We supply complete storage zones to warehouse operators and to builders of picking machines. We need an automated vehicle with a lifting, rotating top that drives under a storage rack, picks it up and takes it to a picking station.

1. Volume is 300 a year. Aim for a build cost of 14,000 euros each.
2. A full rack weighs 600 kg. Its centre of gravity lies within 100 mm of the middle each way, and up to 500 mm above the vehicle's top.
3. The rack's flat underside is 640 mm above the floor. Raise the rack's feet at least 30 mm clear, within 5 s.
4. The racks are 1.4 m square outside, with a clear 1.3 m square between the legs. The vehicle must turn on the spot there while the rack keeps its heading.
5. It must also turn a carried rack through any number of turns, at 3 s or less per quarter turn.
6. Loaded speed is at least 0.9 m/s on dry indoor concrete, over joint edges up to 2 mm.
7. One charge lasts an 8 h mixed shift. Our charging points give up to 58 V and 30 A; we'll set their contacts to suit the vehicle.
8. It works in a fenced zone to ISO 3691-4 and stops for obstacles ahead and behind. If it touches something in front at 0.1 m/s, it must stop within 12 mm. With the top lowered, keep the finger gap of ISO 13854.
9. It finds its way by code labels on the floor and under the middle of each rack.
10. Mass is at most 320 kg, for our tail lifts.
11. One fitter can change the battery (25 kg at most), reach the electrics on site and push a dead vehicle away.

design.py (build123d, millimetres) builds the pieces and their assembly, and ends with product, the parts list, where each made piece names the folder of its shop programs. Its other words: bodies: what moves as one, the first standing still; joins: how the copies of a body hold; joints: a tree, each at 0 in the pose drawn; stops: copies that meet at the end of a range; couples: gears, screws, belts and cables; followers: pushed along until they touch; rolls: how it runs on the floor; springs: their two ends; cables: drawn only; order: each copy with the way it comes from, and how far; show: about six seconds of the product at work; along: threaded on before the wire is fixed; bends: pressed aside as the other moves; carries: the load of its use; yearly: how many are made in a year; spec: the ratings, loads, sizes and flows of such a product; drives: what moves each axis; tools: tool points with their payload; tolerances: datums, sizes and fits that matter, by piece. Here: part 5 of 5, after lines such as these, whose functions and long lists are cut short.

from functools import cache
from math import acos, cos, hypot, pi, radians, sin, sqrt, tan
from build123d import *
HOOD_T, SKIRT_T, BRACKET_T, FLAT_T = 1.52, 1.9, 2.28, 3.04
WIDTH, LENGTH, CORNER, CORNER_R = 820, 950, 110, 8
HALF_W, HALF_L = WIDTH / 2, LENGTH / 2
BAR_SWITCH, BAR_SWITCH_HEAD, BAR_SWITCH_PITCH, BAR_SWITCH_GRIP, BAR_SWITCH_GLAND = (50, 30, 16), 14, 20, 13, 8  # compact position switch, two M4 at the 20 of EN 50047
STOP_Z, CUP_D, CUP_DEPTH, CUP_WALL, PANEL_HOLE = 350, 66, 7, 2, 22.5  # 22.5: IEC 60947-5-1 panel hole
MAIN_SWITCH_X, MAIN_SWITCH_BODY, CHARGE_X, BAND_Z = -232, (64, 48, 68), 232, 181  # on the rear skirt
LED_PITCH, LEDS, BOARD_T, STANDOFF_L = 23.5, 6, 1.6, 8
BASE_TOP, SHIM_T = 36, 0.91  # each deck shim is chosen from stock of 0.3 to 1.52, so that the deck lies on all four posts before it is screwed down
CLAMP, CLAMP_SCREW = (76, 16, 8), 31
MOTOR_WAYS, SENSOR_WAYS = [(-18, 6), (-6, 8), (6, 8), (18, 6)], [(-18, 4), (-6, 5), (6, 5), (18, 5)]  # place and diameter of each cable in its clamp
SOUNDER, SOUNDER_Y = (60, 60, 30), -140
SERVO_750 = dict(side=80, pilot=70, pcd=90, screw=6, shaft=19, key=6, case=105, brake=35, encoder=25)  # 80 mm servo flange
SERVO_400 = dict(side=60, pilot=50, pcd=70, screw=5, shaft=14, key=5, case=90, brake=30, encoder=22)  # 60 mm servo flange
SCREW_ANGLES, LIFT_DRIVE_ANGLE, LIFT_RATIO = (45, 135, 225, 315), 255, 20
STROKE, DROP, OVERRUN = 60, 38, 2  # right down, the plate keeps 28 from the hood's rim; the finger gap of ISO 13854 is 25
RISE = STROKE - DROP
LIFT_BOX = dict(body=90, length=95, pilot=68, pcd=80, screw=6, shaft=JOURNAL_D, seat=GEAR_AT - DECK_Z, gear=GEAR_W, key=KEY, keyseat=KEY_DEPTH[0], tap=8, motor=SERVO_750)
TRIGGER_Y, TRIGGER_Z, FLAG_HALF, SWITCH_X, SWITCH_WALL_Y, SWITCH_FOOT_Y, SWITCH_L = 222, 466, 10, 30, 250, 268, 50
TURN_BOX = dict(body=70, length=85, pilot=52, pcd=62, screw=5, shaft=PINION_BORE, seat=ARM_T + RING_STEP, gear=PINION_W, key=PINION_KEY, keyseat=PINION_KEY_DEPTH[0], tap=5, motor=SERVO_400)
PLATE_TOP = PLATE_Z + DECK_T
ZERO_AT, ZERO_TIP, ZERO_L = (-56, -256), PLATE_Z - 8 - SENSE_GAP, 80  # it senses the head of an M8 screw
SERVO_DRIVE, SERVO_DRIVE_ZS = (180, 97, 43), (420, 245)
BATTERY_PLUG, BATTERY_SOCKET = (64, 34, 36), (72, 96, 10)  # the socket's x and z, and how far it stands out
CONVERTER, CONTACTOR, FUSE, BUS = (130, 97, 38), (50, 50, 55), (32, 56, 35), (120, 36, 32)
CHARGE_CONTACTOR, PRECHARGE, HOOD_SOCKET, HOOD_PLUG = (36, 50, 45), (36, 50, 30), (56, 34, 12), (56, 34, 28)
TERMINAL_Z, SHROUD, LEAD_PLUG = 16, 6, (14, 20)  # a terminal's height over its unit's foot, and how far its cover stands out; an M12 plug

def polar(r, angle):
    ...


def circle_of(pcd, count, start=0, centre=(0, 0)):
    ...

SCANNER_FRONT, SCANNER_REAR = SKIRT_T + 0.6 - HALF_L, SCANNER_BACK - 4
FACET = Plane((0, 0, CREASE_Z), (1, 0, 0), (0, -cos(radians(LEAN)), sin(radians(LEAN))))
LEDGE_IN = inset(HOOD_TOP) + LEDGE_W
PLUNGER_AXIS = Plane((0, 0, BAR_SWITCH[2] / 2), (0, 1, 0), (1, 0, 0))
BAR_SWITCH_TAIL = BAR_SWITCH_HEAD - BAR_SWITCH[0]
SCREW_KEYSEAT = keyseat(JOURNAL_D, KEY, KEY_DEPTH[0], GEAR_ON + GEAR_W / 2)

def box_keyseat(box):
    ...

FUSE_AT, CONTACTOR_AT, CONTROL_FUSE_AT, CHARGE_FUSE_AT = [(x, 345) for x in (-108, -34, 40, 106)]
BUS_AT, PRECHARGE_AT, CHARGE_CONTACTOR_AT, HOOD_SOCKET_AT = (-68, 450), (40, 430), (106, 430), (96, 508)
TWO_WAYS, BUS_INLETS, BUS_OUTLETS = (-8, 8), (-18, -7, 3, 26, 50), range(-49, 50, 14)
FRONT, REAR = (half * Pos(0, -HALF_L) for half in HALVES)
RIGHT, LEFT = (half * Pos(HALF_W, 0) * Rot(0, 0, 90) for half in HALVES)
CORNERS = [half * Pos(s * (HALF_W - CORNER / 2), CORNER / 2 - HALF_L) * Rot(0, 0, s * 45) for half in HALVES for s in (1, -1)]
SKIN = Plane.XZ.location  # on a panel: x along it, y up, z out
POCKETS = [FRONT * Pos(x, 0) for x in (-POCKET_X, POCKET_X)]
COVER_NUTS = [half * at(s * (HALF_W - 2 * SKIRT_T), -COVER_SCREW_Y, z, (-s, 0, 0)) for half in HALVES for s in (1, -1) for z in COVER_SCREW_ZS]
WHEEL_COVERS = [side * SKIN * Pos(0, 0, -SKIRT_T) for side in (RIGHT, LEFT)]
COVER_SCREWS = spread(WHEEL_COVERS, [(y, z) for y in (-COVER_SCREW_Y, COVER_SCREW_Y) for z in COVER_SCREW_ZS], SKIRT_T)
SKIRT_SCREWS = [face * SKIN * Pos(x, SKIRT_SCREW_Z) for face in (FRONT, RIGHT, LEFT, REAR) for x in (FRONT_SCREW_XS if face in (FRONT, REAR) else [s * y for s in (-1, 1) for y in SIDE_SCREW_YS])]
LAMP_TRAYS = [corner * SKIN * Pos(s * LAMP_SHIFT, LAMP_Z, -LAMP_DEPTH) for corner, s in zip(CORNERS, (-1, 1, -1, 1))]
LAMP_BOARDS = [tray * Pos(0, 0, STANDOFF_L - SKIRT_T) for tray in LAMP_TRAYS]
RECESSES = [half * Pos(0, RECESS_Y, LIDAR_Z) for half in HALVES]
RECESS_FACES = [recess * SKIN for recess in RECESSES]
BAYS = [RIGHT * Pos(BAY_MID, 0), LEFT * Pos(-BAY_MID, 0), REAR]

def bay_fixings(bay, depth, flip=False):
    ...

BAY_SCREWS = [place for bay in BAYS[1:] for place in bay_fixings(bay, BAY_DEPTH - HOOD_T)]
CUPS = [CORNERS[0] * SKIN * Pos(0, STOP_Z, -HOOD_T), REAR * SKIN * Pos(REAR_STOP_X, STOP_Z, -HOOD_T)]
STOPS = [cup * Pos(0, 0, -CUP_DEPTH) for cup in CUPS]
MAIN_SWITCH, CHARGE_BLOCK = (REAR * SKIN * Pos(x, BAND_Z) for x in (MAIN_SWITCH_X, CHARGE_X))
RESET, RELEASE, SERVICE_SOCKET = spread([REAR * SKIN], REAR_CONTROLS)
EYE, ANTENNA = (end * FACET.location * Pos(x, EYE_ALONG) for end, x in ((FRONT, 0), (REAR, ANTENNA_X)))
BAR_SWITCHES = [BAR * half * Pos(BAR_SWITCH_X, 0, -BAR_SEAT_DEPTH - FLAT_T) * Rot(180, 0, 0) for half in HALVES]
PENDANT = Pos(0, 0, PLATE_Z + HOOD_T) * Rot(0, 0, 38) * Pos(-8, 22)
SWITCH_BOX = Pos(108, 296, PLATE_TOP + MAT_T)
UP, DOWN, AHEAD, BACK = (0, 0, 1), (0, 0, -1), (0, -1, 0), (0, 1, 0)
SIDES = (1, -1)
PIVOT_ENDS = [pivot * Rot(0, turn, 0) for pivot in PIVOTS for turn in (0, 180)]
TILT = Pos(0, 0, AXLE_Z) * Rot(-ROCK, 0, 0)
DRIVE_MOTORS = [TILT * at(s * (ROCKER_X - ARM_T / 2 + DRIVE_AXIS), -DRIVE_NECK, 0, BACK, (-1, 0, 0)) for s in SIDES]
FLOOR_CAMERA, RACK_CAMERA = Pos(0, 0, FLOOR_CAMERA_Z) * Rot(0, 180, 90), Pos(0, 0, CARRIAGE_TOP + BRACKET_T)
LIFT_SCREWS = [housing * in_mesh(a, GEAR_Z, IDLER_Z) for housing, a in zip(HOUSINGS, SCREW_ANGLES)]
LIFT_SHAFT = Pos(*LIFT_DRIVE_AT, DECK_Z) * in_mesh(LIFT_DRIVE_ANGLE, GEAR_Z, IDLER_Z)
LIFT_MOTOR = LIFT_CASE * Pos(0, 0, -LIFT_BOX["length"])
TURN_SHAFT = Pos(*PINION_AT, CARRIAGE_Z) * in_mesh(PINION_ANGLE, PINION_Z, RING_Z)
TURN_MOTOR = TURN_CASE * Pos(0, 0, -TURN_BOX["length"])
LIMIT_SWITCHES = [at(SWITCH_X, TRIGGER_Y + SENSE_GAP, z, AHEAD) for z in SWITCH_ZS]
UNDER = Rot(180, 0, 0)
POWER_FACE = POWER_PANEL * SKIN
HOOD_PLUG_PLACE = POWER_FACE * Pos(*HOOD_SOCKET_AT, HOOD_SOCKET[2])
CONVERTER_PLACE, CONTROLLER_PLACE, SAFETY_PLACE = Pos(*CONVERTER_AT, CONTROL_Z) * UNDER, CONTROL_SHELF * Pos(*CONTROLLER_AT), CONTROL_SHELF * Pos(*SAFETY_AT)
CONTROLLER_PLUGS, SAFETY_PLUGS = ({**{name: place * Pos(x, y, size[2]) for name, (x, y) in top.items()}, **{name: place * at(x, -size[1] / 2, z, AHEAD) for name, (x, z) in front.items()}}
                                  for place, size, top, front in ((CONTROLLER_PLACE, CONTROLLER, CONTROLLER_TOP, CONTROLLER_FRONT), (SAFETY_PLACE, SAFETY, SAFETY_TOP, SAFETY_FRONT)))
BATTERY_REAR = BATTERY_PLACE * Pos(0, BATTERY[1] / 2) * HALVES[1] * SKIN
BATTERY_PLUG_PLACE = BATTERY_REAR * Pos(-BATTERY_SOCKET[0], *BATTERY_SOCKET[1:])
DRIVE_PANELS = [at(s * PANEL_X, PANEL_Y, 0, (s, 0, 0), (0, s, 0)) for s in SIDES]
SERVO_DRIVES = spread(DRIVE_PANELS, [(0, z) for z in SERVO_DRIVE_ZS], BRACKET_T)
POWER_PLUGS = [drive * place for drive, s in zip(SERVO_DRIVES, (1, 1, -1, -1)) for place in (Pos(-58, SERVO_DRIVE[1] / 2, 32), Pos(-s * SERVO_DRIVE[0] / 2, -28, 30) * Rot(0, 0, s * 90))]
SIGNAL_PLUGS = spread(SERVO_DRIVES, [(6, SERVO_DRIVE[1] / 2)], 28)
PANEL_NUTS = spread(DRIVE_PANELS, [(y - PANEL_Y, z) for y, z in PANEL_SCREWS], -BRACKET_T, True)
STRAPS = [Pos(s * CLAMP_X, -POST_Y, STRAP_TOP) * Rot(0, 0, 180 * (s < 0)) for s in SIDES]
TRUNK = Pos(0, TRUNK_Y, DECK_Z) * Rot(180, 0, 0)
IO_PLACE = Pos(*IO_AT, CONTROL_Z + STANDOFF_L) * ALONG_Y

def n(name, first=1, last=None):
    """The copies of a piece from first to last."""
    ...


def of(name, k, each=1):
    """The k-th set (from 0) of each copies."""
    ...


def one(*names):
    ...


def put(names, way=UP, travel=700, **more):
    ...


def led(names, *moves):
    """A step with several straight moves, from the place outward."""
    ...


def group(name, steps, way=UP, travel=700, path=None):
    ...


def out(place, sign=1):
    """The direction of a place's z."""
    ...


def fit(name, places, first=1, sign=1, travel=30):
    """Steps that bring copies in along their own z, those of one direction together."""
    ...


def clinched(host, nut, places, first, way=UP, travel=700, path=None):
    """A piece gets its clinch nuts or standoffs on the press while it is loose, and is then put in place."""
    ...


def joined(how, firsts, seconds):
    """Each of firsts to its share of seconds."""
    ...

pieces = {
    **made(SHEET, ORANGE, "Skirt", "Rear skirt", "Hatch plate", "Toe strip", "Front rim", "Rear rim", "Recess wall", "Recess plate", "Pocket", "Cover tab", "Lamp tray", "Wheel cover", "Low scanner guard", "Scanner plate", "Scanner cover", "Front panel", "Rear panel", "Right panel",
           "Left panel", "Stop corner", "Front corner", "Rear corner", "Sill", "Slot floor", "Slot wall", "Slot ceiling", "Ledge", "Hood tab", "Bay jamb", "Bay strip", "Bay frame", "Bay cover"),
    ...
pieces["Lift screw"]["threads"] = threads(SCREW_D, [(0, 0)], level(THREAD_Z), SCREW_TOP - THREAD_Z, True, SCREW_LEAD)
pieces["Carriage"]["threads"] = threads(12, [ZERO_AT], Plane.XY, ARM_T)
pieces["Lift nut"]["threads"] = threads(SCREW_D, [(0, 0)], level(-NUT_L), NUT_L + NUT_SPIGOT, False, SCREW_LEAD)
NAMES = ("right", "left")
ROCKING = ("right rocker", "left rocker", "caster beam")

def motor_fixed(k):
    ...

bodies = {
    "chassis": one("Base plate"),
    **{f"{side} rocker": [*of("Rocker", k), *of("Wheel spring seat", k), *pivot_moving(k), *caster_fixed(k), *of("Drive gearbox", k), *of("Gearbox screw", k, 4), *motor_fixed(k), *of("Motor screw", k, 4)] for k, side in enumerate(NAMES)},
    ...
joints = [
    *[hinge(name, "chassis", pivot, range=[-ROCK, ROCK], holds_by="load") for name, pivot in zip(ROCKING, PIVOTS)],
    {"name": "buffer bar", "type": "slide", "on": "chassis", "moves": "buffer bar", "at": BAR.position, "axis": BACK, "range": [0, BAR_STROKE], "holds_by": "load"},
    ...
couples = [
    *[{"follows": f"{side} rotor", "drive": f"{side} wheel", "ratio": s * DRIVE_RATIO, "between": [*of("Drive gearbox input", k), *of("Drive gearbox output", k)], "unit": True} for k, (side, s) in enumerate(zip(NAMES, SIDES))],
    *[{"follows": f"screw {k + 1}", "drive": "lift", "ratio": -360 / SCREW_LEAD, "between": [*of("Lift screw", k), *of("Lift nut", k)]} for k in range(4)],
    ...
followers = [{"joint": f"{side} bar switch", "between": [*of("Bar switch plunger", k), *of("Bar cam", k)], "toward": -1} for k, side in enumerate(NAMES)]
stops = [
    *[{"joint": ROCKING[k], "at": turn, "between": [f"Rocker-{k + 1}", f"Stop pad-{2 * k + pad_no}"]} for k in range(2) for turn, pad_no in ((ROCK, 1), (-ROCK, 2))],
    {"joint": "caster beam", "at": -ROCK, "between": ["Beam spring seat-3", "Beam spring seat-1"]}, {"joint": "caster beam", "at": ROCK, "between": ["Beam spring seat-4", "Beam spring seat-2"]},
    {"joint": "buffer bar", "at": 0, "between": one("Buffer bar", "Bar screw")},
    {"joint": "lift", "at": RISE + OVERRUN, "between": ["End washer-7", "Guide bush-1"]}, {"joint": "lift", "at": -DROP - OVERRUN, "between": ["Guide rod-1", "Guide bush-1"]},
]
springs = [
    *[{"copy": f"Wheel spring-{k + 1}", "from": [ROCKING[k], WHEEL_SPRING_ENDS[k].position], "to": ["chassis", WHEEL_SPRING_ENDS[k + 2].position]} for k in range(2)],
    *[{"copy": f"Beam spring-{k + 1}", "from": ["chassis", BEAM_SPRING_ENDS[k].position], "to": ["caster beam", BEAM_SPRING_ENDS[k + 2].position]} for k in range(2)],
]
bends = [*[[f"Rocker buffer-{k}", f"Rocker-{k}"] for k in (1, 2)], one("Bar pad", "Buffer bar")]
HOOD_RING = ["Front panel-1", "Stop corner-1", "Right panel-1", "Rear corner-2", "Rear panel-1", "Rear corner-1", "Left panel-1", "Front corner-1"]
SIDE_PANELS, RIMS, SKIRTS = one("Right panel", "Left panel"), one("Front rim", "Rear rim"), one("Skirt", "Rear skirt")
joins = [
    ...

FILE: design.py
    *joined("crimp", n("Rivet nut", 1, 6), ["Shelf arm-2", "Shelf arm-1"]),  # upset behind the tube's wall with a rivet nut tool
    # Bearings and lift gears sit on k6 journals and in M7 seats. These are light fits: shoulders, keys and end screws hold them
    *joined("press", n("Pivot bearing inner ring", 1, 6), n("Pivot pin", 1, 3)),
    *joined("press", n("Pivot bearing outer ring", 1, 6), n("Bearing seat", 1, 6)), *joined("press", n("Ring dowel", 1, 2), one("Carriage")),
    *joined("press", n("Screw bearing outer ring", 1, 4), n("Screw housing", 1, 4)), *joined("press", n("Idler bearing outer ring", 1, 2), one("Idler hub")), *joined("press", n("Idler bearing inner ring", 1, 2), one("Idler post")),
    *[join for name in ("Screw bearing inner ring", "Thrust bearing shaft washer", "Lift gear") for join in joined("press", n(name, 1, 4), n("Lift screw", 1, 4))],
    *joined("press", n("Charge contact", 1, 2), one("Charge block")),  # as sold, the contacts are sprung and captive in their block
    *joined("glue", n("Stop pad", 1, 4), ["Base plate-1", "Stop arm-1", "Base plate-1", "Stop arm-2"]), *joined("glue", n("Seam gasket", 1, 4), RIMS),
    *joined("glue", n("Rocker buffer", 1, 2), one("Base plate")), [*one("Bar pad", "Bar seat"), "glue"],
    *joined("glue", n("Tyre", 1, 2), n("Wheel hub", 1, 2)), *joined("glue", n("Side mat", 1, 2) + n("End mat", 1, 2), one("Rack plate")), [*one("Blanking plug", "Front panel"), "snap"],
    *joined("snap", one("Battery plug", "Hood plug"), one("Battery", "Hood socket")), [*one("Pendant", "Centre cover"), "rests"], ["Key box-1", "End mat-1", "rests"], [*one("Hex standoff", "Rack plate"), "rests"],
]


def pivot_steps(k, arm, casters, spring_seats):
    """An arm with its spring seats, caster pads, pin, bearings and their seats."""
    ends = [out(end, -1) for end in PIVOT_ENDS[2 * k:2 * k + 2]]
    steps = [put([arm]), spring_seats, put([f"Caster pad-{c + 1}" for c in casters], DOWN, 30), put(of("Pivot pin", k), ends[1], 70)]
    for e, way in enumerate(ends, 2 * k):
        steps += [put(of("Pivot bearing inner ring", e) + of("Pivot bearing outer ring", e), way, 30), put(of("Bearing seat", e), way, 30)]
    return steps


def caster_steps(k):
    return [put(of("Caster plate", k) + of("Caster fork", k) + of("Caster wheel", k), DOWN, 100), put(of("Caster screw", k, 4), DOWN, 20)]


def motor_steps(k, way):
    return [put(motor_fixed(k) + of("Servo motor rotor", k), way, 50), put(of("Motor screw", k, 4), way, 25)]


def end_steps(first, last, way):
    return [put(n("End washer", first, last), way, 20), put(n("End screw", first, last), way, 25)]


def rocker_steps(k):
    inward, outward = (-SIDES[k], 0, 0), (SIDES[k], 0, 0)
    return [*pivot_steps(k, f"Rocker-{k + 1}", [k], put(of("Wheel spring seat", k), UP, 20)), put(of("Drive gearbox", k) + of("Drive gearbox output", k) + of("Drive gearbox input", k), inward, 70), put(of("Gearbox screw", k, 4), outward, 40), *motor_steps(k, out(DRIVE_MOTORS[k], -1))]


def wheel_steps(k):
    outward = (SIDES[k], 0, 0)
    return [*group(f"{NAMES[k]} wheel", [put(of("Wheel hub", k)), put(of("Tyre", k), outward, 60)], outward, 100), put(of("Wheel screw", k, 6), outward, 60)]


def recess_steps(k):
    return [put(of("Recess wall", k)), put(of("Recess nut", k, 2), out(RECESS_FACES[k], -1), 20), put(n("Recess plate", 2 * k + 1), DOWN, 20), put(n("Recess plate", 2 * k + 2), UP, 20)]


def low_scanner_steps(k):
    inside, outside = out(RECESS_FACES[k], -1), out(RECESS_FACES[k])
    return [put(of("Low scanner", k) + of("Low scanner window", k), outside, 80), put(of("Low scanner screw", k, 2), inside, 20), put(of("Low scanner guard", k), outside, 80), put(of("Guard screw", k, 2), outside, 80)]


def skirt_steps(k):
    steps = [put([SKIRTS[k]])]
    if k:
        steps += [put(n("Hatch nut", 1, 2) + n("Charge block nut", 1, 2), AHEAD, 20)]
    else:
        steps += [put(one("Toe strip"), DOWN, 30), *group("recess", recess_steps(0), BACK, 60), put(n("Pocket", 1, 2), BACK, 30)]
    for e in (2 * k, 2 * k + 1):
        behind = LAMP_TRAYS[e] * UNDER
        steps += [*clinched(f"Lamp tray-{e + 1}", "Lamp standoff", [behind] * 2, 2 * e + 1, out(behind), 20), *clinched(f"Cover tab-{e + 1}", "Cover nut", COVER_NUTS[2 * e:2 * e + 2], 2 * e + 1, out(COVER_NUTS[2 * e]), 30)]
    steps += [put(one("Rear rim"), UP, 30)] if k else clinched("Front rim-1", "Rim nut", [UNDER] * 2, 1, UP, 30)
    for lamp in (2 * k, 2 * k + 1):
        way = out(LAMP_TRAYS[lamp])
        steps += [put(of("Lamp board", lamp), way, 40), put(of("Lamp lens", lamp), way, 40), put(of("Lamp screw", lamp, 2), way, 40)]
    if k:
        steps += [put(one("Charge block") + n("Charge contact", 1, 2), BACK, 30), put(n("Charge block screw", 1, 2), BACK, 30), put(one("Main switch knob"), BACK, 40), put(one("Main switch"), AHEAD, 30)]
    else:
        steps += low_scanner_steps(0)
    return group(("front skirt", "rear skirt")[k], [*steps, put(of("Seam gasket", k, 2), UP, 20)], out(RECESS_FACES[k]), 500)


def bay_steps(k):
    inward = out(BAYS[k] * SKIN, -1)
    return [put(of("Bay jamb", k, 2), inward, 20), put(n("Bay strip", 2 * k + 1), inward, 20), put(n("Bay strip", 2 * k + 2), out(BAYS[k] * FACET.location, -1), 20),
            *clinched(f"Bay frame-{k + 1}", "Bay nut", bay_fixings(BAYS[k], 0, True), 4 * k + 1, inward, 20)]


def stop_steps(k):
    return [put(of("Stop button", k) + of("Stop legend", k), out(STOPS[k]), 40), led(of("Stop contact block", k), [150 * v for v in out(STOPS[k], -1)], (0, 0, 300))]


HOOD_PLACES = [CORNERS[0], RIGHT, CORNERS[3], REAR, CORNERS[2], LEFT, CORNERS[1]]
hood_steps = [
    put(one("Front panel")), *[put([name], out(place * SKIN), 40) for name, place in zip(HOOD_RING[1:], HOOD_PLACES)],
    *[step for k in range(2) for step in clinched(f"Ledge-{k + 1}", "Ledge nut", [UNDER] * 4, 4 * k + 1, DOWN, 400)], put(one("Bar seat"), BACK, 20), *fit("Button cup", CUPS, sign=-1, travel=20), *bay_steps(0), *bay_steps(1), *bay_steps(2),
    led(one("Slot ceiling"), (0, 0, -15), (0, -500, 0)), put(one("Slot wall"), AHEAD, 500), put(one("Slot floor"), AHEAD, 500), put(n("Sill", 1, 2), AHEAD, 40),
    *[step for k, pocket in enumerate(POCKETS, 1) for step in clinched(f"Hood tab-{k}", "Tab nut", [pocket * SKIN * UNDER], k, out(pocket * SKIN, -1), 20)],
    put(n("Hood tab", 3, 4), AHEAD, 20), put(one("Reset button", "Brake release switch", "Service socket"), BACK, 40), put(one("Reset contact block", "Brake release contact block", "Service socket nut"), AHEAD, 35),
    *stop_steps(0), *stop_steps(1), *[put(of("Bar switch", k) + of("Bar switch plunger", k), BACK, 30) for k in range(2)], put(n("Bar switch screw", 1, 4), BACK, 30),
    put(one("Front camera"), out(EYE), 50), led(one("Front camera nut"), [120 * v for v in out(EYE, -1)], (0, 0, 300)), put(one("Blanking plug"), AHEAD, 20),
    put(one("Antenna"), out(ANTENNA), 30), led(one("Antenna nut"), [120 * v for v in out(ANTENNA, -1)], (0, 0, 300)),
]

carriage_steps = [
    put(one("Carriage")), put(n("Ring dowel", 1, 2), UP, 20), put(n("Guide rod", 1, 2), DOWN, 30), *end_steps(9, 10, UP), put(one("Trigger plate"), DOWN, 20), put(n("Bracket screw", 3, 4), DOWN, 20),
    put(one("Turn gearbox", "Turn gearbox output", "Turn gearbox input"), DOWN, 70), put(n("Turn gearbox screw", 1, 4), UP, 40),
    put(one("Turn motor stator", "Turn motor rotor", "Turn motor brake", "Turn motor encoder"), DOWN, 50), put(n("Turn motor screw", 1, 4), DOWN, 25),
]

lift_steps = [
    put(one("Lift deck")), put(n("Screw housing", 1, 4) + n("Guide bush", 1, 2) + one("Idler post"), UP, 80), put(n("Flange screw", 1, 28), UP, 30),
    put(n("Sensor cable clamp", 1), DOWN, 20), put(n("Sensor cable clamp", 2), DOWN, 20), put(n("Trunk screw", 1, 2), DOWN, 30),
    put(one("Lift gearbox", "Lift gearbox output", "Lift gearbox input"), DOWN, 70), put(n("Lift gearbox screw", 1, 4), UP, 30), *motor_steps(2, DOWN),
    put(n("Gear key", 5), out(LIFT_SHAFT * box_keyseat(LIFT_BOX).location), 10), put(n("Lift gear", 5), UP, 30), *end_steps(5, 5, UP),
    *[step for k in range(4) for step in (
        *group(f"lift screw {k + 1}", [put(of("Lift screw", k)), put(of("Gear key", k), out(LIFT_SCREWS[k] * SCREW_KEYSEAT.location), 10), put(of("Lift gear", k), DOWN, 80),
                                       put(of("Thrust bearing shaft washer", k) + of("Thrust bearing housing washer", k), DOWN, 60), put(of("Lift nut", k), UP, 70)], UP, 60),
        put(of("Screw bearing inner ring", k) + of("Screw bearing outer ring", k), DOWN, 20))], *end_steps(1, 4, DOWN),
    *group("idler", [put(one("Idler hub")), put(one("Idler bearing inner ring", "Idler bearing outer ring"), DOWN, 20), put(one("Idler sleeve"), UP, 40),
                     put(n("Idler bearing inner ring", 2) + n("Idler bearing outer ring", 2), UP, 20), put(one("Idler gear"), UP, 40), put(n("Idler screw", 1, 4), UP, 30)], UP, 200), *end_steps(6, 6, UP),
    put(one("Switch bracket"), UP, 20), put(n("Bracket screw", 1, 2), UP, 20), put(n("Limit switch", 1, 2), BACK, 40), put(["Switch nut-2", "Switch nut-4"], BACK, 30), put(["Switch nut-1", "Switch nut-3"], AHEAD, 26),
    *group("carriage", carriage_steps, UP, 300), put(n("Carriage screw", 1, 16), UP, 40), *end_steps(7, 8, DOWN),
]

# Lift nuts, switch nuts and panel nuts are screwed on, and the cables lie in their clamps before these are closed; the steps show straight moves and no cables
order = [
    put(one("Base plate")), put(n("Rail", 1, 2) + n("End lug", 1, 2) + n("Side lug", 1, 4), UP, 50), put(n("Cross tube", 1, 4) + n("Outrigger", 1, 2), UP, 50), put(n("Seat pad", 1, 3), UP, 30),
    *clinched("Battery tray-1", "Tray nut", [BATTERY_REAR * UNDER] * 2, 1, UP, 30),
    put(n("Post", 1, 4), UP, 30), put(n("Tie", 1, 2) + n("Shelf arm", 1, 2), UP, 220), put(n("Stop arm", 1, 4) + n("Beam spring seat", 1, 2), UP, 30), put(n("Wheel spring seat", 3, 4), DOWN, 20),
    put(n("Post cap", 1, 4) + n("Harness strap", 1, 2), UP, 30),
    put(["Stop pad-1", "Stop pad-3"] + n("Seat dowel", 1, 6) + n("Rivet nut", 1, 6) + n("Beam spring", 1, 2), UP, 30), put(["Stop pad-2", "Stop pad-4"], DOWN, 30),
    *group("floor camera", [put(one("Camera bridge")), put(one("Code camera"), DOWN, 30), put(n("Camera screw", 1, 2), UP, 20)]), put(n("Camera mount screw", 1, 2), UP, 20), put(one("Sounder")), put(n("Unit screw", 23, 24), UP, 20),
    *[step for k, s in enumerate(SIDES) for step in group(ROCKING[k], rocker_steps(k), path=[(0, 0, 9), (s * 300, 0, 0)])],
    *group("caster beam", [*pivot_steps(2, "Caster beam-1", [2, 3], put(n("Beam spring seat", 3, 4), DOWN, 20)), *caster_steps(2), *caster_steps(3)]), put(n("Seat screw", 1, 12), UP, 30), *caster_steps(0), *caster_steps(1),
    # With the chassis on trestles and the rocker down on its pad, spring pliers squeeze the wheel spring by 10 to pass the upper spigot.
    *[put(of(name, k), (s, 0, 0), 120) for name in ("Wheel spring", "Rocker buffer") for k, s in enumerate(SIDES)],
    *wheel_steps(0), *wheel_steps(1), put(n("Wheel guard", 1, 2), UP, 200), put(n("Wheel guard screw", 1, 4), UP, 20),
    *group("control shelf", [put(one("Control shelf")), put(n("Board standoff", 1, 4) + n("Unit nut", 17, 20), DOWN, 20), put(n("Unit nut", 21, 22), UP, 20), *fit("Panel nut", PANEL_NUTS),
                             put(one("Converter"), DOWN, 20), put(n("Unit screw", 21, 22), DOWN, 20), put(one("IO board"), UP, 100),
                             *[put(one(name) + n(f"{name} plug", 1, len(plugs)), UP, 100) for name, plugs in (("Controller", CONTROLLER_PLUGS), ("Safety controller", SAFETY_PLUGS))],
                             put(n("Board screw", 1, 4) + n("Unit screw", 17, 20), UP, 20)]),
    *group("power panel", [put(one("Power panel")), put(n("Unit nut", 1, 16), AHEAD, 20),
                           put(one("Contactor", "Fuse", "Control fuse", "Charge fuse", "Fuse block", "Precharge relay", "Charge contactor", "Hood socket"), BACK, 20), put(n("Unit screw", 1, 16), BACK, 20)]), put(n("Shelf screw", 1, 6), UP, 20),
    *[step for k, s in enumerate(SIDES) for step in (*clinched(f"Drive panel-{k + 1}", "Unit nut", [DRIVE_PANELS[k] * UNDER] * 4, 23 + 4 * k, (s, 0, 0), 120), put(of("Panel screw", k, 4), (s, 0, 0), 20),
                                                     *[put(of("Servo drive", d) + of("Drive power plug", d, 2) + of("Drive signal plug", d), (s, 0, 0), 120) for d in (2 * k, 2 * k + 1)], put(of("Servo drive screw", k, 4), (s, 0, 0), 20))],
    put(["Motor cable clamp-1", "Motor cable clamp-3"], UP, 20), put(["Motor cable clamp-2", "Motor cable clamp-4"], UP, 20), put(n("Strap screw", 1, 4), UP, 25),
    put(n("Deck shim", 1, 4), UP, 20), *group("lift", lift_steps), put(n("Deck screw", 1, 4), UP, 250),
    put(one("Slewing bearing inner ring", "Slewing bearing geared ring"), UP, 60), put(n("Ring screw", 1, 8), UP, 60),
    put(one("Pinion key"), out(TURN_SHAFT * box_keyseat(TURN_BOX).location), 10), put(one("Pinion"), UP, 50), put(one("Pinion washer"), UP, 20), put(one("Pinion screw"), UP, 20), put(one("Zero switch"), UP, 90), put(n("Switch nut", 5), UP, 70),
    *group("rack camera", [put(one("Camera tray")), put(n("Code camera", 2), UP, 30), put(n("Camera screw", 3, 4), DOWN, 20)]), put(n("Camera mount screw", 3, 4), UP, 20),
    *skirt_steps(0), *skirt_steps(1), *fit("Skirt screw", SKIRT_SCREWS[:-3]), *fit("Wheel cover", WHEEL_COVERS), *fit("Cover screw", COVER_SCREWS),
    *group("scanner", [put(one("Scanner plate")), put(one("Scanner cover"), AHEAD, 20), put(one("Safety scanner", "Safety scanner window"), BACK, 130), put(n("Scanner screw", 1, 4), DOWN, 20)]), put(n("Scanner plate screw", 1, 2), UP, 20),
    *group("hood", hood_steps), put(n("Hood screw", 1, 2), AHEAD, 30), put(one("Hood plug"), BACK, 100), put(one("Bay cover"), (-1, 0, 0), 30), put(n("Bay cover", 2), BACK, 30), *fit("Bay screw", BAY_SCREWS),
    *[led(of("Bar strut", k), (s * 100, 0, 0), (0, 0, 100), (0, 50, 0), (0, 0, 250)) for k, s in enumerate(SIDES)], put(n("Strut end screw", 1, 2), AHEAD, 60), put(n("Strut washer", 1, 2), UP, 250), put(n("Strut screw", 1, 2), UP, 250),
    put(one("Bar pad"), AHEAD, 40), *group("buffer bar", [put(one("Buffer bar")), put(n("Bar cam", 1, 2), BACK, 20), put(n("Bar cam screw", 1, 2), BACK, 50)], AHEAD, 60), put(n("Bar screw", 1, 2), AHEAD, 70),
    put(one("Battery"), BACK, 480), put(n("Battery screw", 1, 2), BACK, 100), put(one("Battery plug"), BACK, 100),
    *group("battery hatch", [*recess_steps(1), put(n("Toe strip", 2), DOWN, 30), put(one("Hatch plate"), UP, 20), *low_scanner_steps(1)], BACK, 100), put(n("Skirt screw", 12, 14) + n("Hatch screw", 1, 2), BACK, 30),
    put(one("Turntable spacer")), *group("plate", [put(one("Rack plate")), put(one("Zero target screw"), DOWN, 20)]), put(n("Plate screw", 1, 8), UP, 60), put(one("Centre cover")), put(n("Centre cover screw", 1, 4), UP, 30),
    put(n("Side mat", 1, 2) + n("End mat", 1, 2), UP, 30), put(one("Pendant", "Key box", "Key box lock", "Hex standoff"), UP, 100),
]


def cable(d, finish, leaves, arrives, *way):
    """A cable through points. A body's name among them says what carries the points that follow, and an Axis is a point with its direction; leaves and arrives are its directions at the ends."""
    body, points = "chassis", []
    for item in way:
        if isinstance(item, str):
            body = item
        else:
            points.append((body, item.position, item.direction) if isinstance(item, Axis) else (body, Vector(item), None))
    between = [b[2] or ((b[1] - a[1]).normalized() + (c[1] - b[1]).normalized()).normalized() for a, b, c in zip(points, points[1:], points[2:])]
    return {"d": d, "finish": finish, "through": [[on, point, heading] for (on, point, _), heading in zip(points, [Vector(leaves), *between, Vector(arrives)])]}


def clamped(clamp, way, heading):
    """Where a cable enters and leaves its way through a clamp."""
    middle = spot(clamp, way[0], 0, CLAMP[2])
    return [Axis(middle + Vector(heading) * s * (CLAMP[1] / 2 + 2), heading) for s in (-1, 1)]


def supply_pair(k, pair, *way):
    """The two cores from a pair of the fuse block's outlets to servo drive k; the plus core is sleeved red at its ends."""
    s = SIDES[k // 2]
    beside = [(x - 4, y - 4, z + 5 * s) for x, y, z in way]
    return [cable(5, DARK, UP, DOWN, outlet, *points, spot(POWER_PLUGS[2 * k], x, 16)) for outlet, points, x in zip(BUS_OUT[2 * pair:], (way, beside), (4 * s, -4 * s))]


def spot(place, x=0, y=0, z=0):
    return (place * Pos(x, y, z)).position


def terminals(centre, size, lower=TWO_WAYS, upper=TWO_WAYS):
    """The lower and the upper terminals of a unit on the power panel, each from the robot's right."""
    return [[spot(POWER_FACE, centre[0] + x, centre[1] + s * (size[1] / 2 + SHROUD), TERMINAL_Z) for x in ways] for s, ways in ((-1, lower), (1, upper))]


def under_ledge(z):
    """The way of a lead that is clipped inside the hood, from the front along the left side."""
    x, y = LEDGE_IN - HALF_W - 5, HALF_L - LEDGE_IN + 5
    return [Axis((-150, -y, z), LEFTWARD), Axis((-240, -y, z), LEFTWARD), Axis((x, -310, z), BACK), Axis((x, 300, z), BACK), (-280, 402, z - 6)]


def motor_plugs(place, motor):
    """The outer faces of a motor's power plug and of its plug for encoder and brake."""
    return spot(place, 0, motor["side"] / 2 + 16, 17 - motor["case"]), spot(place, 0, motor["side"] / 2 + 12, -motor["case"] - motor["brake"] - 11)


def sided(s, *points):
    return [(s * x, y, z) for x, y, z in points]


RED, DARK, PALE, ORANGE_CABLE = "red rubber", "black rubber", "#d8d8d8 plastic", "#d86a14 plastic"
RIGHTWARD, LEFTWARD = (1, 0, 0), (-1, 0, 0)
(FUSE_IN, FUSE_OUT), (CONTROL_FUSE_LOW, CONTROL_FUSE_HIGH), (CHARGE_FUSE_IN, CHARGE_FUSE_OUT) = (terminals(centre, FUSE) for centre in (FUSE_AT, CONTROL_FUSE_AT, CHARGE_FUSE_AT))
CONTACTOR_IN, (CONTACTOR_OUT, CONTACTOR_COIL) = terminals(CONTACTOR_AT, CONTACTOR)
(PRECHARGE_OUT, PRECHARGE_IN), (PRECHARGE_COIL, _) = terminals(PRECHARGE_AT, PRECHARGE)
(_, CHARGE_IN), (CHARGE_COIL, CHARGE_OUT) = terminals(CHARGE_CONTACTOR_AT, CHARGE_CONTACTOR)
(*BUS_MINUS, BUS_PLUS, BUS_PRECHARGE), BUS_OUT = terminals(BUS_AT, BUS, BUS_INLETS, BUS_OUTLETS)
MAIN_IN, MAIN_OUT = (spot(MAIN_SWITCH, MAIN_SWITCH_BODY[0] / 2, s * 11, -53) for s in (1, -1))
MAIN_CHARGE_IN, MAIN_CHARGE_OUT = (spot(MAIN_SWITCH, s * 11, MAIN_SWITCH_BODY[1] / 2, -53) for s in (1, -1))
BATTERY_PLUS, BATTERY_MINUS, BATTERY_CAN = (spot(BATTERY_PLUG_PLACE, x, BATTERY_PLUG[1] / 2, 13) for x in (-22, -2, 20))
CONVERTER_IN, CONVERTER_OUT = ([spot(CONVERTER_PLACE, x, s * CONVERTER[1] / 2, 18) for x in (-36, 36)] for s in (-1, 1))
HOOD_LEADS = dict(zip(("reset", "release", "rear stop", "antenna", "left bar", "right bar", "camera", "front stop"), [spot(HOOD_PLUG_PLACE, HOOD_PLUG[0] / 2, y, z) for y in (-10.5, -3.5, 3.5, 10.5) for z in (7, 19)]))
HOOD_OUTLETS = [spot(POWER_FACE, x, y, -10) for x, y in circle_of(12, 4, 135, HOOD_SOCKET_AT)]
CONTROL, SAFE = ({name: spot(plug, z=LEAD_PLUG[1]) for name, plug in plugs.items()} for plugs in (CONTROLLER_PLUGS, SAFETY_PLUGS))
MOTOR_PLUGS = [spot(plug, y=16) for plug in POWER_PLUGS[1::2]]
ENCODER_PLUGS = [spot(plug, y=40) for plug in SIGNAL_PLUGS]
CAN_SOCKETS, STO_SOCKETS = ([spot(drive, x, SERVO_DRIVE[1] / 2 + 7, 28) for drive in SERVO_DRIVES] for x in (50, 70))
WHEEL_PLUGS, LIFT_PLUGS = [motor_plugs(motor, SERVO_750) for motor in DRIVE_MOTORS], motor_plugs(LIFT_MOTOR, SERVO_750)
TURN_PLUGS = spot(TURN_MOTOR, 0, 40, 4 - SERVO_400["case"]), spot(TURN_MOTOR, 0, 36, -SERVO_400["case"] - SERVO_400["brake"] - 20)
LIFT_PLUG_WAY = (*polar(1, LIFT_DRIVE_ANGLE + 90), 0)
IO_PLUGS = {"supply": (-40, -16), "controller": (-14, -27), "relay": (6, -27), "sounder": (26, -27), "lamp 1": (-30, 27), "lamp 2": (-12, 27), "lamp 3": (24, 27), "lamp 4": (6, 27)}  # on the IO board
IO = {name: spot(IO_PLACE, x, y, BOARD_T + 6) for name, (x, y) in IO_PLUGS.items()}
LAMP_PLUGS, LAMP_WAYS = [board.position for board in LAMP_BOARDS], [out(board, -1) for board in LAMP_BOARDS]
STOP_ENDS = [spot(stop, z=-CUP_WALL - 42) for stop in STOPS]
BAR_SWITCH_ENDS = [spot(switch * PLUNGER_AXIS.location, z=BAR_SWITCH_TAIL - BAR_SWITCH_GLAND) for switch in BAR_SWITCHES]

# Rails
#   48 V, 63 A: battery plug, fuse, first pole of the main switch, then 16 mm2 on to the contactor and the two branch fuses. The battery reports charge, current and temperature to the controller by CAN.
#   48 V for the drives, 63 A: main switch, contactor, fuse block, then a 30 A fuse and 4 mm2 to each servo drive (25 A, 60 A peak).
#     The precharge relay first fills the drives' capacitors from the 10 A fuse through 22 ohm (2.6 A at most); the contactor closes a second later.
#   Charging, 58 V 30 A (6 mm2): rear contacts, second pole of the main switch, charge contactor, 40 A fuse, 48 V rail. The controller closes the charge contactor only in the dock.
#     OFF so parts the battery and the charger from all loads at once.
#   24 V, 10 A: the converter, fed from the upper, fused terminal of the 10 A fuse (2.5 mm2), supplies the safety controller's outputs (brakes, scanners, coils: 60 W)
#     and the IO board; that feeds controller, the safety controller's logic, lamps and sounder.
# Motors (18 A rated, 54 A peak; the turn motor 10 A and 30 A), each with a power cable and a cable for its encoder and 24 V brake
#   right wheel: servo drive 2; left wheel: drive 4; turntable: drive 1; lift: drive 3.
#   One lead from the controller to each drive carries CAN and 24 V for its logic; one from the safety controller carries STO, the brake's 24 V and the encoder's echo.
#   The wheels are ramped at 0.5 m/s2, and the safety controller stops the robot if it reverses faster than 0.3 m/s.
#   Lowering, drive 3 is held to 1 N m, so that the bottom stop can't overload the screws' 6004 bearings.
# Safety controller
#   Protective stop: the waist scanner and both low scanners, front and rear, with fields chosen by the wheels' speed and direction, and narrow ones for rack and dock.
#     The motors brake (SS1), then STO and the holding brakes follow; the contactor stays in, and straight travel goes on by itself 2 s after the field is clear.
#     Clear fields don't prove the flanks empty. Lift, turntable and turns on the spot start after 2 s of sounder and lamps, which for the lift begin 2 s before the robot halts under the rack, and only while the fleet reports the zone's gate shut;
#     once a field has been entered, they stay locked until the robot has driven on by its own length or the reset button is pressed.
#   Emergency stop: either stop button. The same ramp, then STO; the brakes' 24 V and the contactor are cut, until the reset button is pressed.
#   Contact stop: the buffer bar's two switches, on a two-channel input with test pulses (24 V, 10 mA) that no field mutes. Each channel runs through one NC contact of each switch, linked in the hood's plug.
#     Either switch, or a broken lead, stops all drives: going forward, the wheels at full torque and without the ramp; in reverse, on the ramp of 0.5 m/s2.
#     STO and the holding brakes follow at standstill, after 0.3 s at most going forward and 0.7 s in reverse, until the reset button is pressed.
#     While the bar is still in, the reset allows only reversing. In the narrow fields, the safety controller stops the robot if it goes forward faster than 0.1 m/s.
#   Brake release: the key switch opens the stop circuit and puts 24 V, from the converter or the service socket, straight on both wheel brakes, by two cores of their safety leads.
# Sensors on the controller's ports, with their 24 V: the waist scanner's data, both code cameras, the front camera, two limit switches and the zero switch; and the antenna's coaxial lead.
# All that the hood carries ends in one plug behind the rear bay's cover.
# Between their clamps and plugs the cables are tied to the frame or the hood; the ties, and the slack that lets the hatch be laid aside, are left out
cables = [
    # 48 V
    cable(8, RED, UP, UP, BATTERY_PLUS, FUSE_IN[1]),
    cable(8, DARK, UP, UP, BATTERY_MINUS, BUS_MINUS[1]),
    cable(8, RED, UP, RIGHTWARD, FUSE_OUT[0], (146, 414, 409), Axis((176, 420, 379), DOWN), Axis((166, 422, 226), DOWN), MAIN_IN),
    cable(8, RED, LEFTWARD, UP, MAIN_OUT, (150, 426, 196), (118, 426, 245), (62, 424, 270), CONTACTOR_IN[0]),
    cable(8, RED, UP, UP, CONTACTOR_OUT, BUS_PLUS),
    cable(8, RED, DOWN, UP, CONTACTOR_IN[1], (-44, 414, 250), CHARGE_FUSE_IN[1]),
    cable(8, RED, DOWN, UP, CHARGE_FUSE_IN[0], (-65, 408, 278), CONTROL_FUSE_LOW[0]),
    cable(4, RED, UP, AHEAD, CONTROL_FUSE_HIGH[0], Axis((-32, 421, 392), BACK), Axis((-32, 434, 379), DOWN), Axis((-16, 434, 304), DOWN), Axis((-16, 412, 282), AHEAD), CONVERTER_IN[0]),
    cable(4, DARK, DOWN, AHEAD, BUS_MINUS[2], Axis((65, 408, 312), DOWN), Axis((62, 378, 282), AHEAD), CONVERTER_IN[1]),
    cable(4, RED, UP, UP, CONTROL_FUSE_HIGH[1], PRECHARGE_IN),
    cable(4, RED, DOWN, UP, PRECHARGE_OUT, Axis((-16, 408, 383), RIGHTWARD), BUS_PRECHARGE),
    *supply_pair(0, 1, (104, 384, 514), (200, 300, 528), (295, 222, 526)),
    *supply_pair(1, 0, (134, 384, 504), (236, 270, 470), (276, 160, 410), (290, 104, 346), (326, 140, 346)),
    *supply_pair(2, 2, (46, 382, 518), (-60, 352, 540), (-270, 322, 532)),
    *supply_pair(3, 3, (14, 384, 506), (-60, 372, 475), (-200, 372, 445), (-290, 380, 400), (-332, 352, 356)),
    # charging
    cable(5, ORANGE_CABLE, UP, UP, CHARGE_FUSE_OUT[1], CHARGE_IN),
    cable(5, ORANGE_CABLE, UP, DOWN, CHARGE_OUT, (-134, 408, 481), Axis((-154, 408, 461), DOWN), Axis((-154, 436, 284), DOWN), Axis((-116, 444, 246), RIGHTWARD), Axis((190, 444, 246), RIGHTWARD), MAIN_CHARGE_OUT),
    cable(5, ORANGE_CABLE, UP, BACK, MAIN_CHARGE_IN, Axis((180, 444, 236), LEFTWARD), Axis((-110, 444, 236), LEFTWARD), (-180, 422, 222), (-214, 428, 188), spot(CHARGE_BLOCK, -4, 0, -10)),
    cable(5, DARK, DOWN, BACK, BUS_MINUS[0], Axis((86, 406, 310), DOWN), (55, 398, 246), (-140, 398, 226), (-220, 414, 188), spot(CHARGE_BLOCK, 4, 0, -10)),
    # motors
    *[cable(8, DARK, AHEAD, out(TILT, -1), MOTOR_PLUGS[2 * k + 1], *sided(s, (314, 50, 228)), *clamped(STRAPS[k], MOTOR_WAYS[2], AHEAD), ROCKING[k], *sided(s, (288, -186, 228), (254, -190, 212)), WHEEL_PLUGS[k][0]) for k, s in enumerate(SIDES)],
    *[cable(6, PALE, UP, out(TILT, -1), ENCODER_PLUGS[2 * k + 1], *sided(s, (346, 232, 357), (366, 180, 310), (352, 110, 245), (326, 10, 232)), *clamped(STRAPS[k], MOTOR_WAYS[3], AHEAD), ROCKING[k], *sided(s, (278, -214, 222)), WHEEL_PLUGS[k][1]) for k, s in enumerate(SIDES)],
    cable(8, DARK, AHEAD, UP, MOTOR_PLUGS[0], (324, 92, 368), (312, 52, 300), (296, -20, 242), *clamped(STRAPS[0], MOTOR_WAYS[1], AHEAD), (240, -180, 238), (140, -250, 212), "carriage", (92, -296, 270), (82, -300, 330), TURN_PLUGS[0]),
    cable(6, PALE, UP, UP, ENCODER_PLUGS[0], (322, 225, 538), (318, 120, 520), (322, 66, 420), (302, 40, 305), (286, -28, 248), *clamped(STRAPS[0], MOTOR_WAYS[0], AHEAD), (232, -172, 244), (135, -232, 226), "carriage", (82, -274, 275), TURN_PLUGS[1]),
    cable(8, DARK, AHEAD, LIFT_PLUG_WAY, MOTOR_PLUGS[2], (-324, 92, 368), (-312, 52, 300), (-296, -20, 242), *clamped(STRAPS[1], MOTOR_WAYS[1], AHEAD), (-244, -178, 234), (-180, -205, 196), LIFT_PLUGS[0]),
    cable(6, PALE, UP, LIFT_PLUG_WAY, ENCODER_PLUGS[2], (-322, 215, 538), (-318, 120, 520), (-322, 66, 420), (-302, 40, 305), (-286, -28, 248), *clamped(STRAPS[1], MOTOR_WAYS[0], AHEAD), (-226, -164, 224), (-172, -196, 140), LIFT_PLUGS[1]),
    # CAN and 24 V to the drives; battery and charge contactor
    cable(5, DARK, UP, DOWN, CONTROL["drive 1"], (100, 318, 460), (240, 300, 494), (300, 300, 508), CAN_SOCKETS[0]),
    cable(5, PALE, UP, DOWN, CONTROL["drive 2"], (110, 346, 408), (215, 380, 385), (250, 400, 300), (290, 388, 240), (350, 352, 246), (364, 326, 305), (345, 312, 330), CAN_SOCKETS[1]),
    cable(5, DARK, UP, DOWN, CONTROL["drive 3"], (-140, 272, 445), (-245, 235, 490), (-300, 208, 505), CAN_SOCKETS[2]),
    cable(5, PALE, UP, DOWN, CONTROL["drive 4"], (-135, 318, 410), (-236, 225, 372), (-256, 134, 342), (-300, 124, 342), (-322, 166, 344), CAN_SOCKETS[3]),
    cable(4, PALE, UP, BACK, BATTERY_CAN, (54, 382, 222), (60, 200, 232), (60, 104, 268), (62, 124, 326), CONTROL["battery"]),
    cable(4, DARK, UP, DOWN, CHARGE_COIL, (-78, 408, 480), (-36, 394, 492), (-20, 348, 450), CONTROL["charge"]),
    # STO and the brakes' 24 V
    cable(5, DARK, UP, DOWN, SAFE["drive 1"], (268, 290, 470), (298, 318, 504), STO_SOCKETS[0]),
    cable(5, PALE, UP, DOWN, SAFE["drive 2"], (264, 322, 420), (262, 388, 370), (266, 402, 300), (298, 396, 250), (348, 372, 252), (362, 346, 300), (344, 332, 326), STO_SOCKETS[1]),
    cable(5, DARK, UP, DOWN, SAFE["drive 3"], (180, 256, 462), (30, 284, 472), (-150, 250, 485), (-290, 188, 512), STO_SOCKETS[2]),
    cable(5, DARK, UP, DOWN, SAFE["drive 4"], (180, 270, 448), (30, 288, 458), (-150, 262, 420), (-254, 160, 372), (-296, 114, 356), (-332, 150, 334), STO_SOCKETS[3]),
    # 24 V
    cable(6, DARK, AHEAD, DOWN, CONVERTER_OUT[0], (-62, 120, 302), (-104, 150, 326), (-180, 222, 332), (-204, 243, 338), IO["supply"]),
    cable(6, DARK, AHEAD, BACK, CONVERTER_OUT[1], (62, 120, 298), (104, 146, 314), (182, 168, 322), SAFE["supply"]),
    cable(5, DARK, UP, DOWN, IO["controller"], (-180, 286, 380), (-128, 300, 400), CONTROL["io"]),
    cable(4, DARK, UP, DOWN, IO["relay"], (-165, 296, 418), (30, 286, 444), (165, 252, 428), SAFE["io"]),
    cable(4, DARK, UP, DOWN, IO["sounder"], (-178, 305, 345), (-140, 240, 340), (-120, 140, 336), (-100, -60, 320), (-40, -140, 200), (0, SOUNDER_Y, BASE_TOP + SOUNDER[2])),
    cable(4, DARK, LAMP_WAYS[0], DOWN, LAMP_PLUGS[0], (290, -362, 200), (200, -280, 228), (150, -160, 240), (0, -110, 250), (-130, -60, 262), (-225, 70, 322), (-250, 200, 340), (-252, 245, 340), IO["lamp 1"]),
    cable(4, DARK, LAMP_WAYS[1], DOWN, LAMP_PLUGS[1], (-296, -350, 200), (-255, -240, 232), (-215, -80, 245), (-222, 60, 312), (-262, 190, 345), (-258, 260, 350), IO["lamp 2"]),
    cable(4, DARK, LAMP_WAYS[2], DOWN, LAMP_PLUGS[2], (-300, 385, 205), (-280, 398, 280), (-268, 385, 330), (-255, 345, 345), IO["lamp 3"]),
    cable(4, DARK, LAMP_WAYS[3], DOWN, LAMP_PLUGS[3], (295, 375, 205), (200, 365, 238), (-160, 370, 240), (-228, 394, 290), (-238, 375, 330), (-248, 330, 352), IO["lamp 4"]),
    # hood
    cable(5, DARK, out(STOPS[0], -1), RIGHTWARD, STOP_ENDS[0], (288, -366, 395), (255, -410, 510), Axis((180, -421, 550), LEFTWARD), *under_ledge(550), (-200, 420, 528), HOOD_LEADS["front stop"]),
    cable(5, DARK, out(EYE, -1), RIGHTWARD, spot(EYE, z=-36), (-30, -400, 466), (-90, -416, 526), *under_ledge(543), (-200, 410, 524), HOOD_LEADS["camera"]),
    cable(5, DARK, LEFTWARD, RIGHTWARD, BAR_SWITCH_ENDS[0], (5, -435, 368), (-42, -435, 432), (-95, -426, 508), *under_ledge(536), (-200, 421, 519), HOOD_LEADS["right bar"]),
    cable(5, DARK, RIGHTWARD, RIGHTWARD, BAR_SWITCH_ENDS[1], Axis((-21, -435, 372), UP), (-54, -435, 430), (-102, -426, 501), *under_ledge(529), (-200, 409, 514), HOOD_LEADS["left bar"]),
    cable(5, DARK, AHEAD, RIGHTWARD, STOP_ENDS[1], (-252, 400, 376), (-228, 402, 455), (-175, 410, 503), HOOD_LEADS["rear stop"]),
    cable(4, DARK, AHEAD, RIGHTWARD, spot(RESET, z=-HOOD_T - 42), (-193, 410, 375), (-180, 411, 465), HOOD_LEADS["reset"]),
    cable(5, DARK, AHEAD, RIGHTWARD, spot(RELEASE, 0, 10, -HOOD_T - 42), (-204, 410, 315), (-212, 416, 400), (-180, 423, 474), HOOD_LEADS["release"]),
    cable(4, DARK, AHEAD, BACK, spot(SERVICE_SOCKET, z=-30), (-226, 410, 274), spot(RELEASE, 4, -10, -HOOD_T - 42)),
    cable(4, DARK, out(ANTENNA, -1), RIGHTWARD, spot(ANTENNA, z=-14), (-215, 426, 468), (-175, 423, 503), HOOD_LEADS["antenna"]),
    cable(7, DARK, AHEAD, DOWN, HOOD_OUTLETS[0], (-55, 346, 516), (80, 342, 505), (170, 300, 445), SAFE["hood"]),
    cable(4, DARK, AHEAD, DOWN, HOOD_OUTLETS[1], (-72, 350, 480), (-48, 338, 420), CONTROL["antenna"]),
    cable(5, DARK, AHEAD, DOWN, HOOD_OUTLETS[2], (-94, 350, 480), (-75, 338, 420), CONTROL["front camera"]),
    cable(5, DARK, AHEAD, DOWN, HOOD_OUTLETS[3], (-62, 334, 517), (80, 326, 510), (190, 286, 464), (244, 273, 434), SAFE["bar"]),
    # stop circuit
    cable(5, DARK, BACK, BACK, (14, SCANNER_REAR, 238), (14, -300, 240), (16, -170, 300), *clamped(TRUNK, SENSOR_WAYS[3], BACK), (80, 10, 348), (212, 58, 340), (245, 130, 326), SAFE["scanner"]),
    cable(5, DARK, RIGHTWARD, BACK, spot(RECESSES[0], 7, 8), (50, -398, 140), (52, -345, 190), (14, -280, 216), (6, -180, 280), *clamped(TRUNK, SENSOR_WAYS[2], BACK), (72, 20, 346), (196, 66, 338), (223, 130, 326), SAFE["low scanner"]),
    cable(5, DARK, RIGHTWARD, DOWN, spot(RECESSES[1], -7, 8), (88, 404, 126), (124, 402, 165), (136, 402, 250), (160, 402, 320), (192, 384, 408), (223, 344, 428), SAFE["rear scanner"]),
    cable(4, DARK, UP, DOWN, CONTACTOR_COIL, (10, 424, 404), (-6, 422, 445), (-8, 404, 484), (8, 370, 484), (160, 326, 436), SAFE["contactor"]),
    cable(4, DARK, UP, DOWN, PRECHARGE_COIL, (-24, 390, 484), (10, 360, 478), (190, 306, 440), SAFE["precharge"]),
    cable(5, DARK, UP, DOWN, CONTROL["safety"], (105, 296, 418), (165, 278, 424), SAFE["controller"]),
    # sensors
    cable(5, PALE, BACK, BACK, (4, SCANNER_REAR, 238), (2, -300, 242), (-4, -170, 305), *clamped(TRUNK, SENSOR_WAYS[1], BACK), (8, 120, 342), CONTROL["scanner"]),
    cable(5, DARK, UP, BACK, spot(FLOOR_CAMERA, z=-12), (-5, 20, 215), (-26, 100, 305), (-40, 160, 329), CONTROL["floor camera"]),
    cable(5, DARK, DOWN, DOWN, "carriage", spot(RACK_CAMERA, z=-12), (-10, 35, 522), (-50, 190, 516), "chassis", (-48, 302, 480), (-43, 310, 410), CONTROL["rack camera"]),
    cable(4, DARK, DOWN, BACK, "carriage", (*ZERO_AT, ZERO_TIP - ZERO_L), (-48, -285, 518), "chassis", (-20, -340, 450), (0, -300, 360), (-14, -150, 352), *clamped(TRUNK, SENSOR_WAYS[0], BACK), (-14, 100, 350), CONTROL["zero"]),
    cable(4, DARK, BACK, DOWN, spot(LIMIT_SWITCHES[0], z=-SWITCH_L), (20, 324, 465), CONTROL["upper limit"]),
    cable(4, DARK, BACK, DOWN, spot(LIMIT_SWITCHES[1], z=-SWITCH_L), CONTROL["lower limit"]),
    # service gear on the plate; its lead down into the body would wind up as the plate turns and is left out
    cable(5, DARK, RIGHTWARD, UP, "turntable", spot(SWITCH_BOX, 36, 30, 26), (205, 345, 672), (222, 400, 662), (150, 425, 661), (40, 330, 661), (-25, 215, 662), spot(PENDANT, 66, 142, 36)),
]

PAYLOAD_KG = 600

product = {
    "name": "Under-ride warehouse AGV with lifting turntable",
    "yearly": 300,
    "pieces": pieces, "bodies": bodies, "joins": joins, "joints": joints, "couples": couples, "followers": followers, "stops": stops, "springs": springs, "bends": bends, "order": order, "cables": cables,
    "drives": [
        # 2.4 N m x 30 x 0.9; the gearbox limits the peak
        *[{"joint": f"{side} wheel", "by": [*of("Servo motor stator", k), *of("Servo motor rotor", k)], "rated": 64, "peak": 160, "speed": 600, "brake": True} for k, side in enumerate(NAMES)],
        # 2.4 N m x 20 x 0.8 on 6 mm of lead, at the screws' efficiency of 0.33
        {"joint": "lift", "by": ["Servo motor stator-3", "Servo motor rotor-3"], "rated": 13000, "peak": 26000, "speed": 15, "brake": True},
        # the gearbox's 45 N m x 6 x 0.85
        {"joint": "turntable", "by": one("Turn motor stator", "Turn motor rotor"), "rated": 230, "peak": 400, "speed": 60, "brake": True},
    ],
    "rolls": {"along": AHEAD, "wheels": [*[[f"{side} wheel", f"Tyre-{k + 1}"] for k, side in enumerate(NAMES)], *[[f"caster wheel {k}", f"Caster wheel-{k}"] for k in range(1, 5)]]},
    "tools": [{"on": "Rack plate-1", "at": (0, 0, PLATE_TOP), "payload_kg": PAYLOAD_KG}],
    "carries": [{"on": n("Side mat", 1, 2), "newtons": round(PAYLOAD_KG * 9.81)}],
    "show": [{"move": {"lift": -DROP}, "seconds": 1}, {"light": True, "seconds": 0.3}, {"move": {"roll": 600}, "seconds": 1.3}, {"move": {"lift": RISE}, "seconds": 1.2}, {"move": {"turntable": 180}, "seconds": 1.8}, {"move": {"roll": 0}, "seconds": 1.3}],
    "tolerances": {"Seat pad": {"general": "ISO 2768-mK"}, "Bearing seat": {"general": "ISO 2768-mK"}},
    # Watts and hours are those of a mixed shift; driven loaded without a pause, a charge lasts about 6.2 hours.
    "spec": {"grams": 288000, "volts": 48, "watts": 220, "run_hours": 8, "size": [WIDTH, None, None]},
}
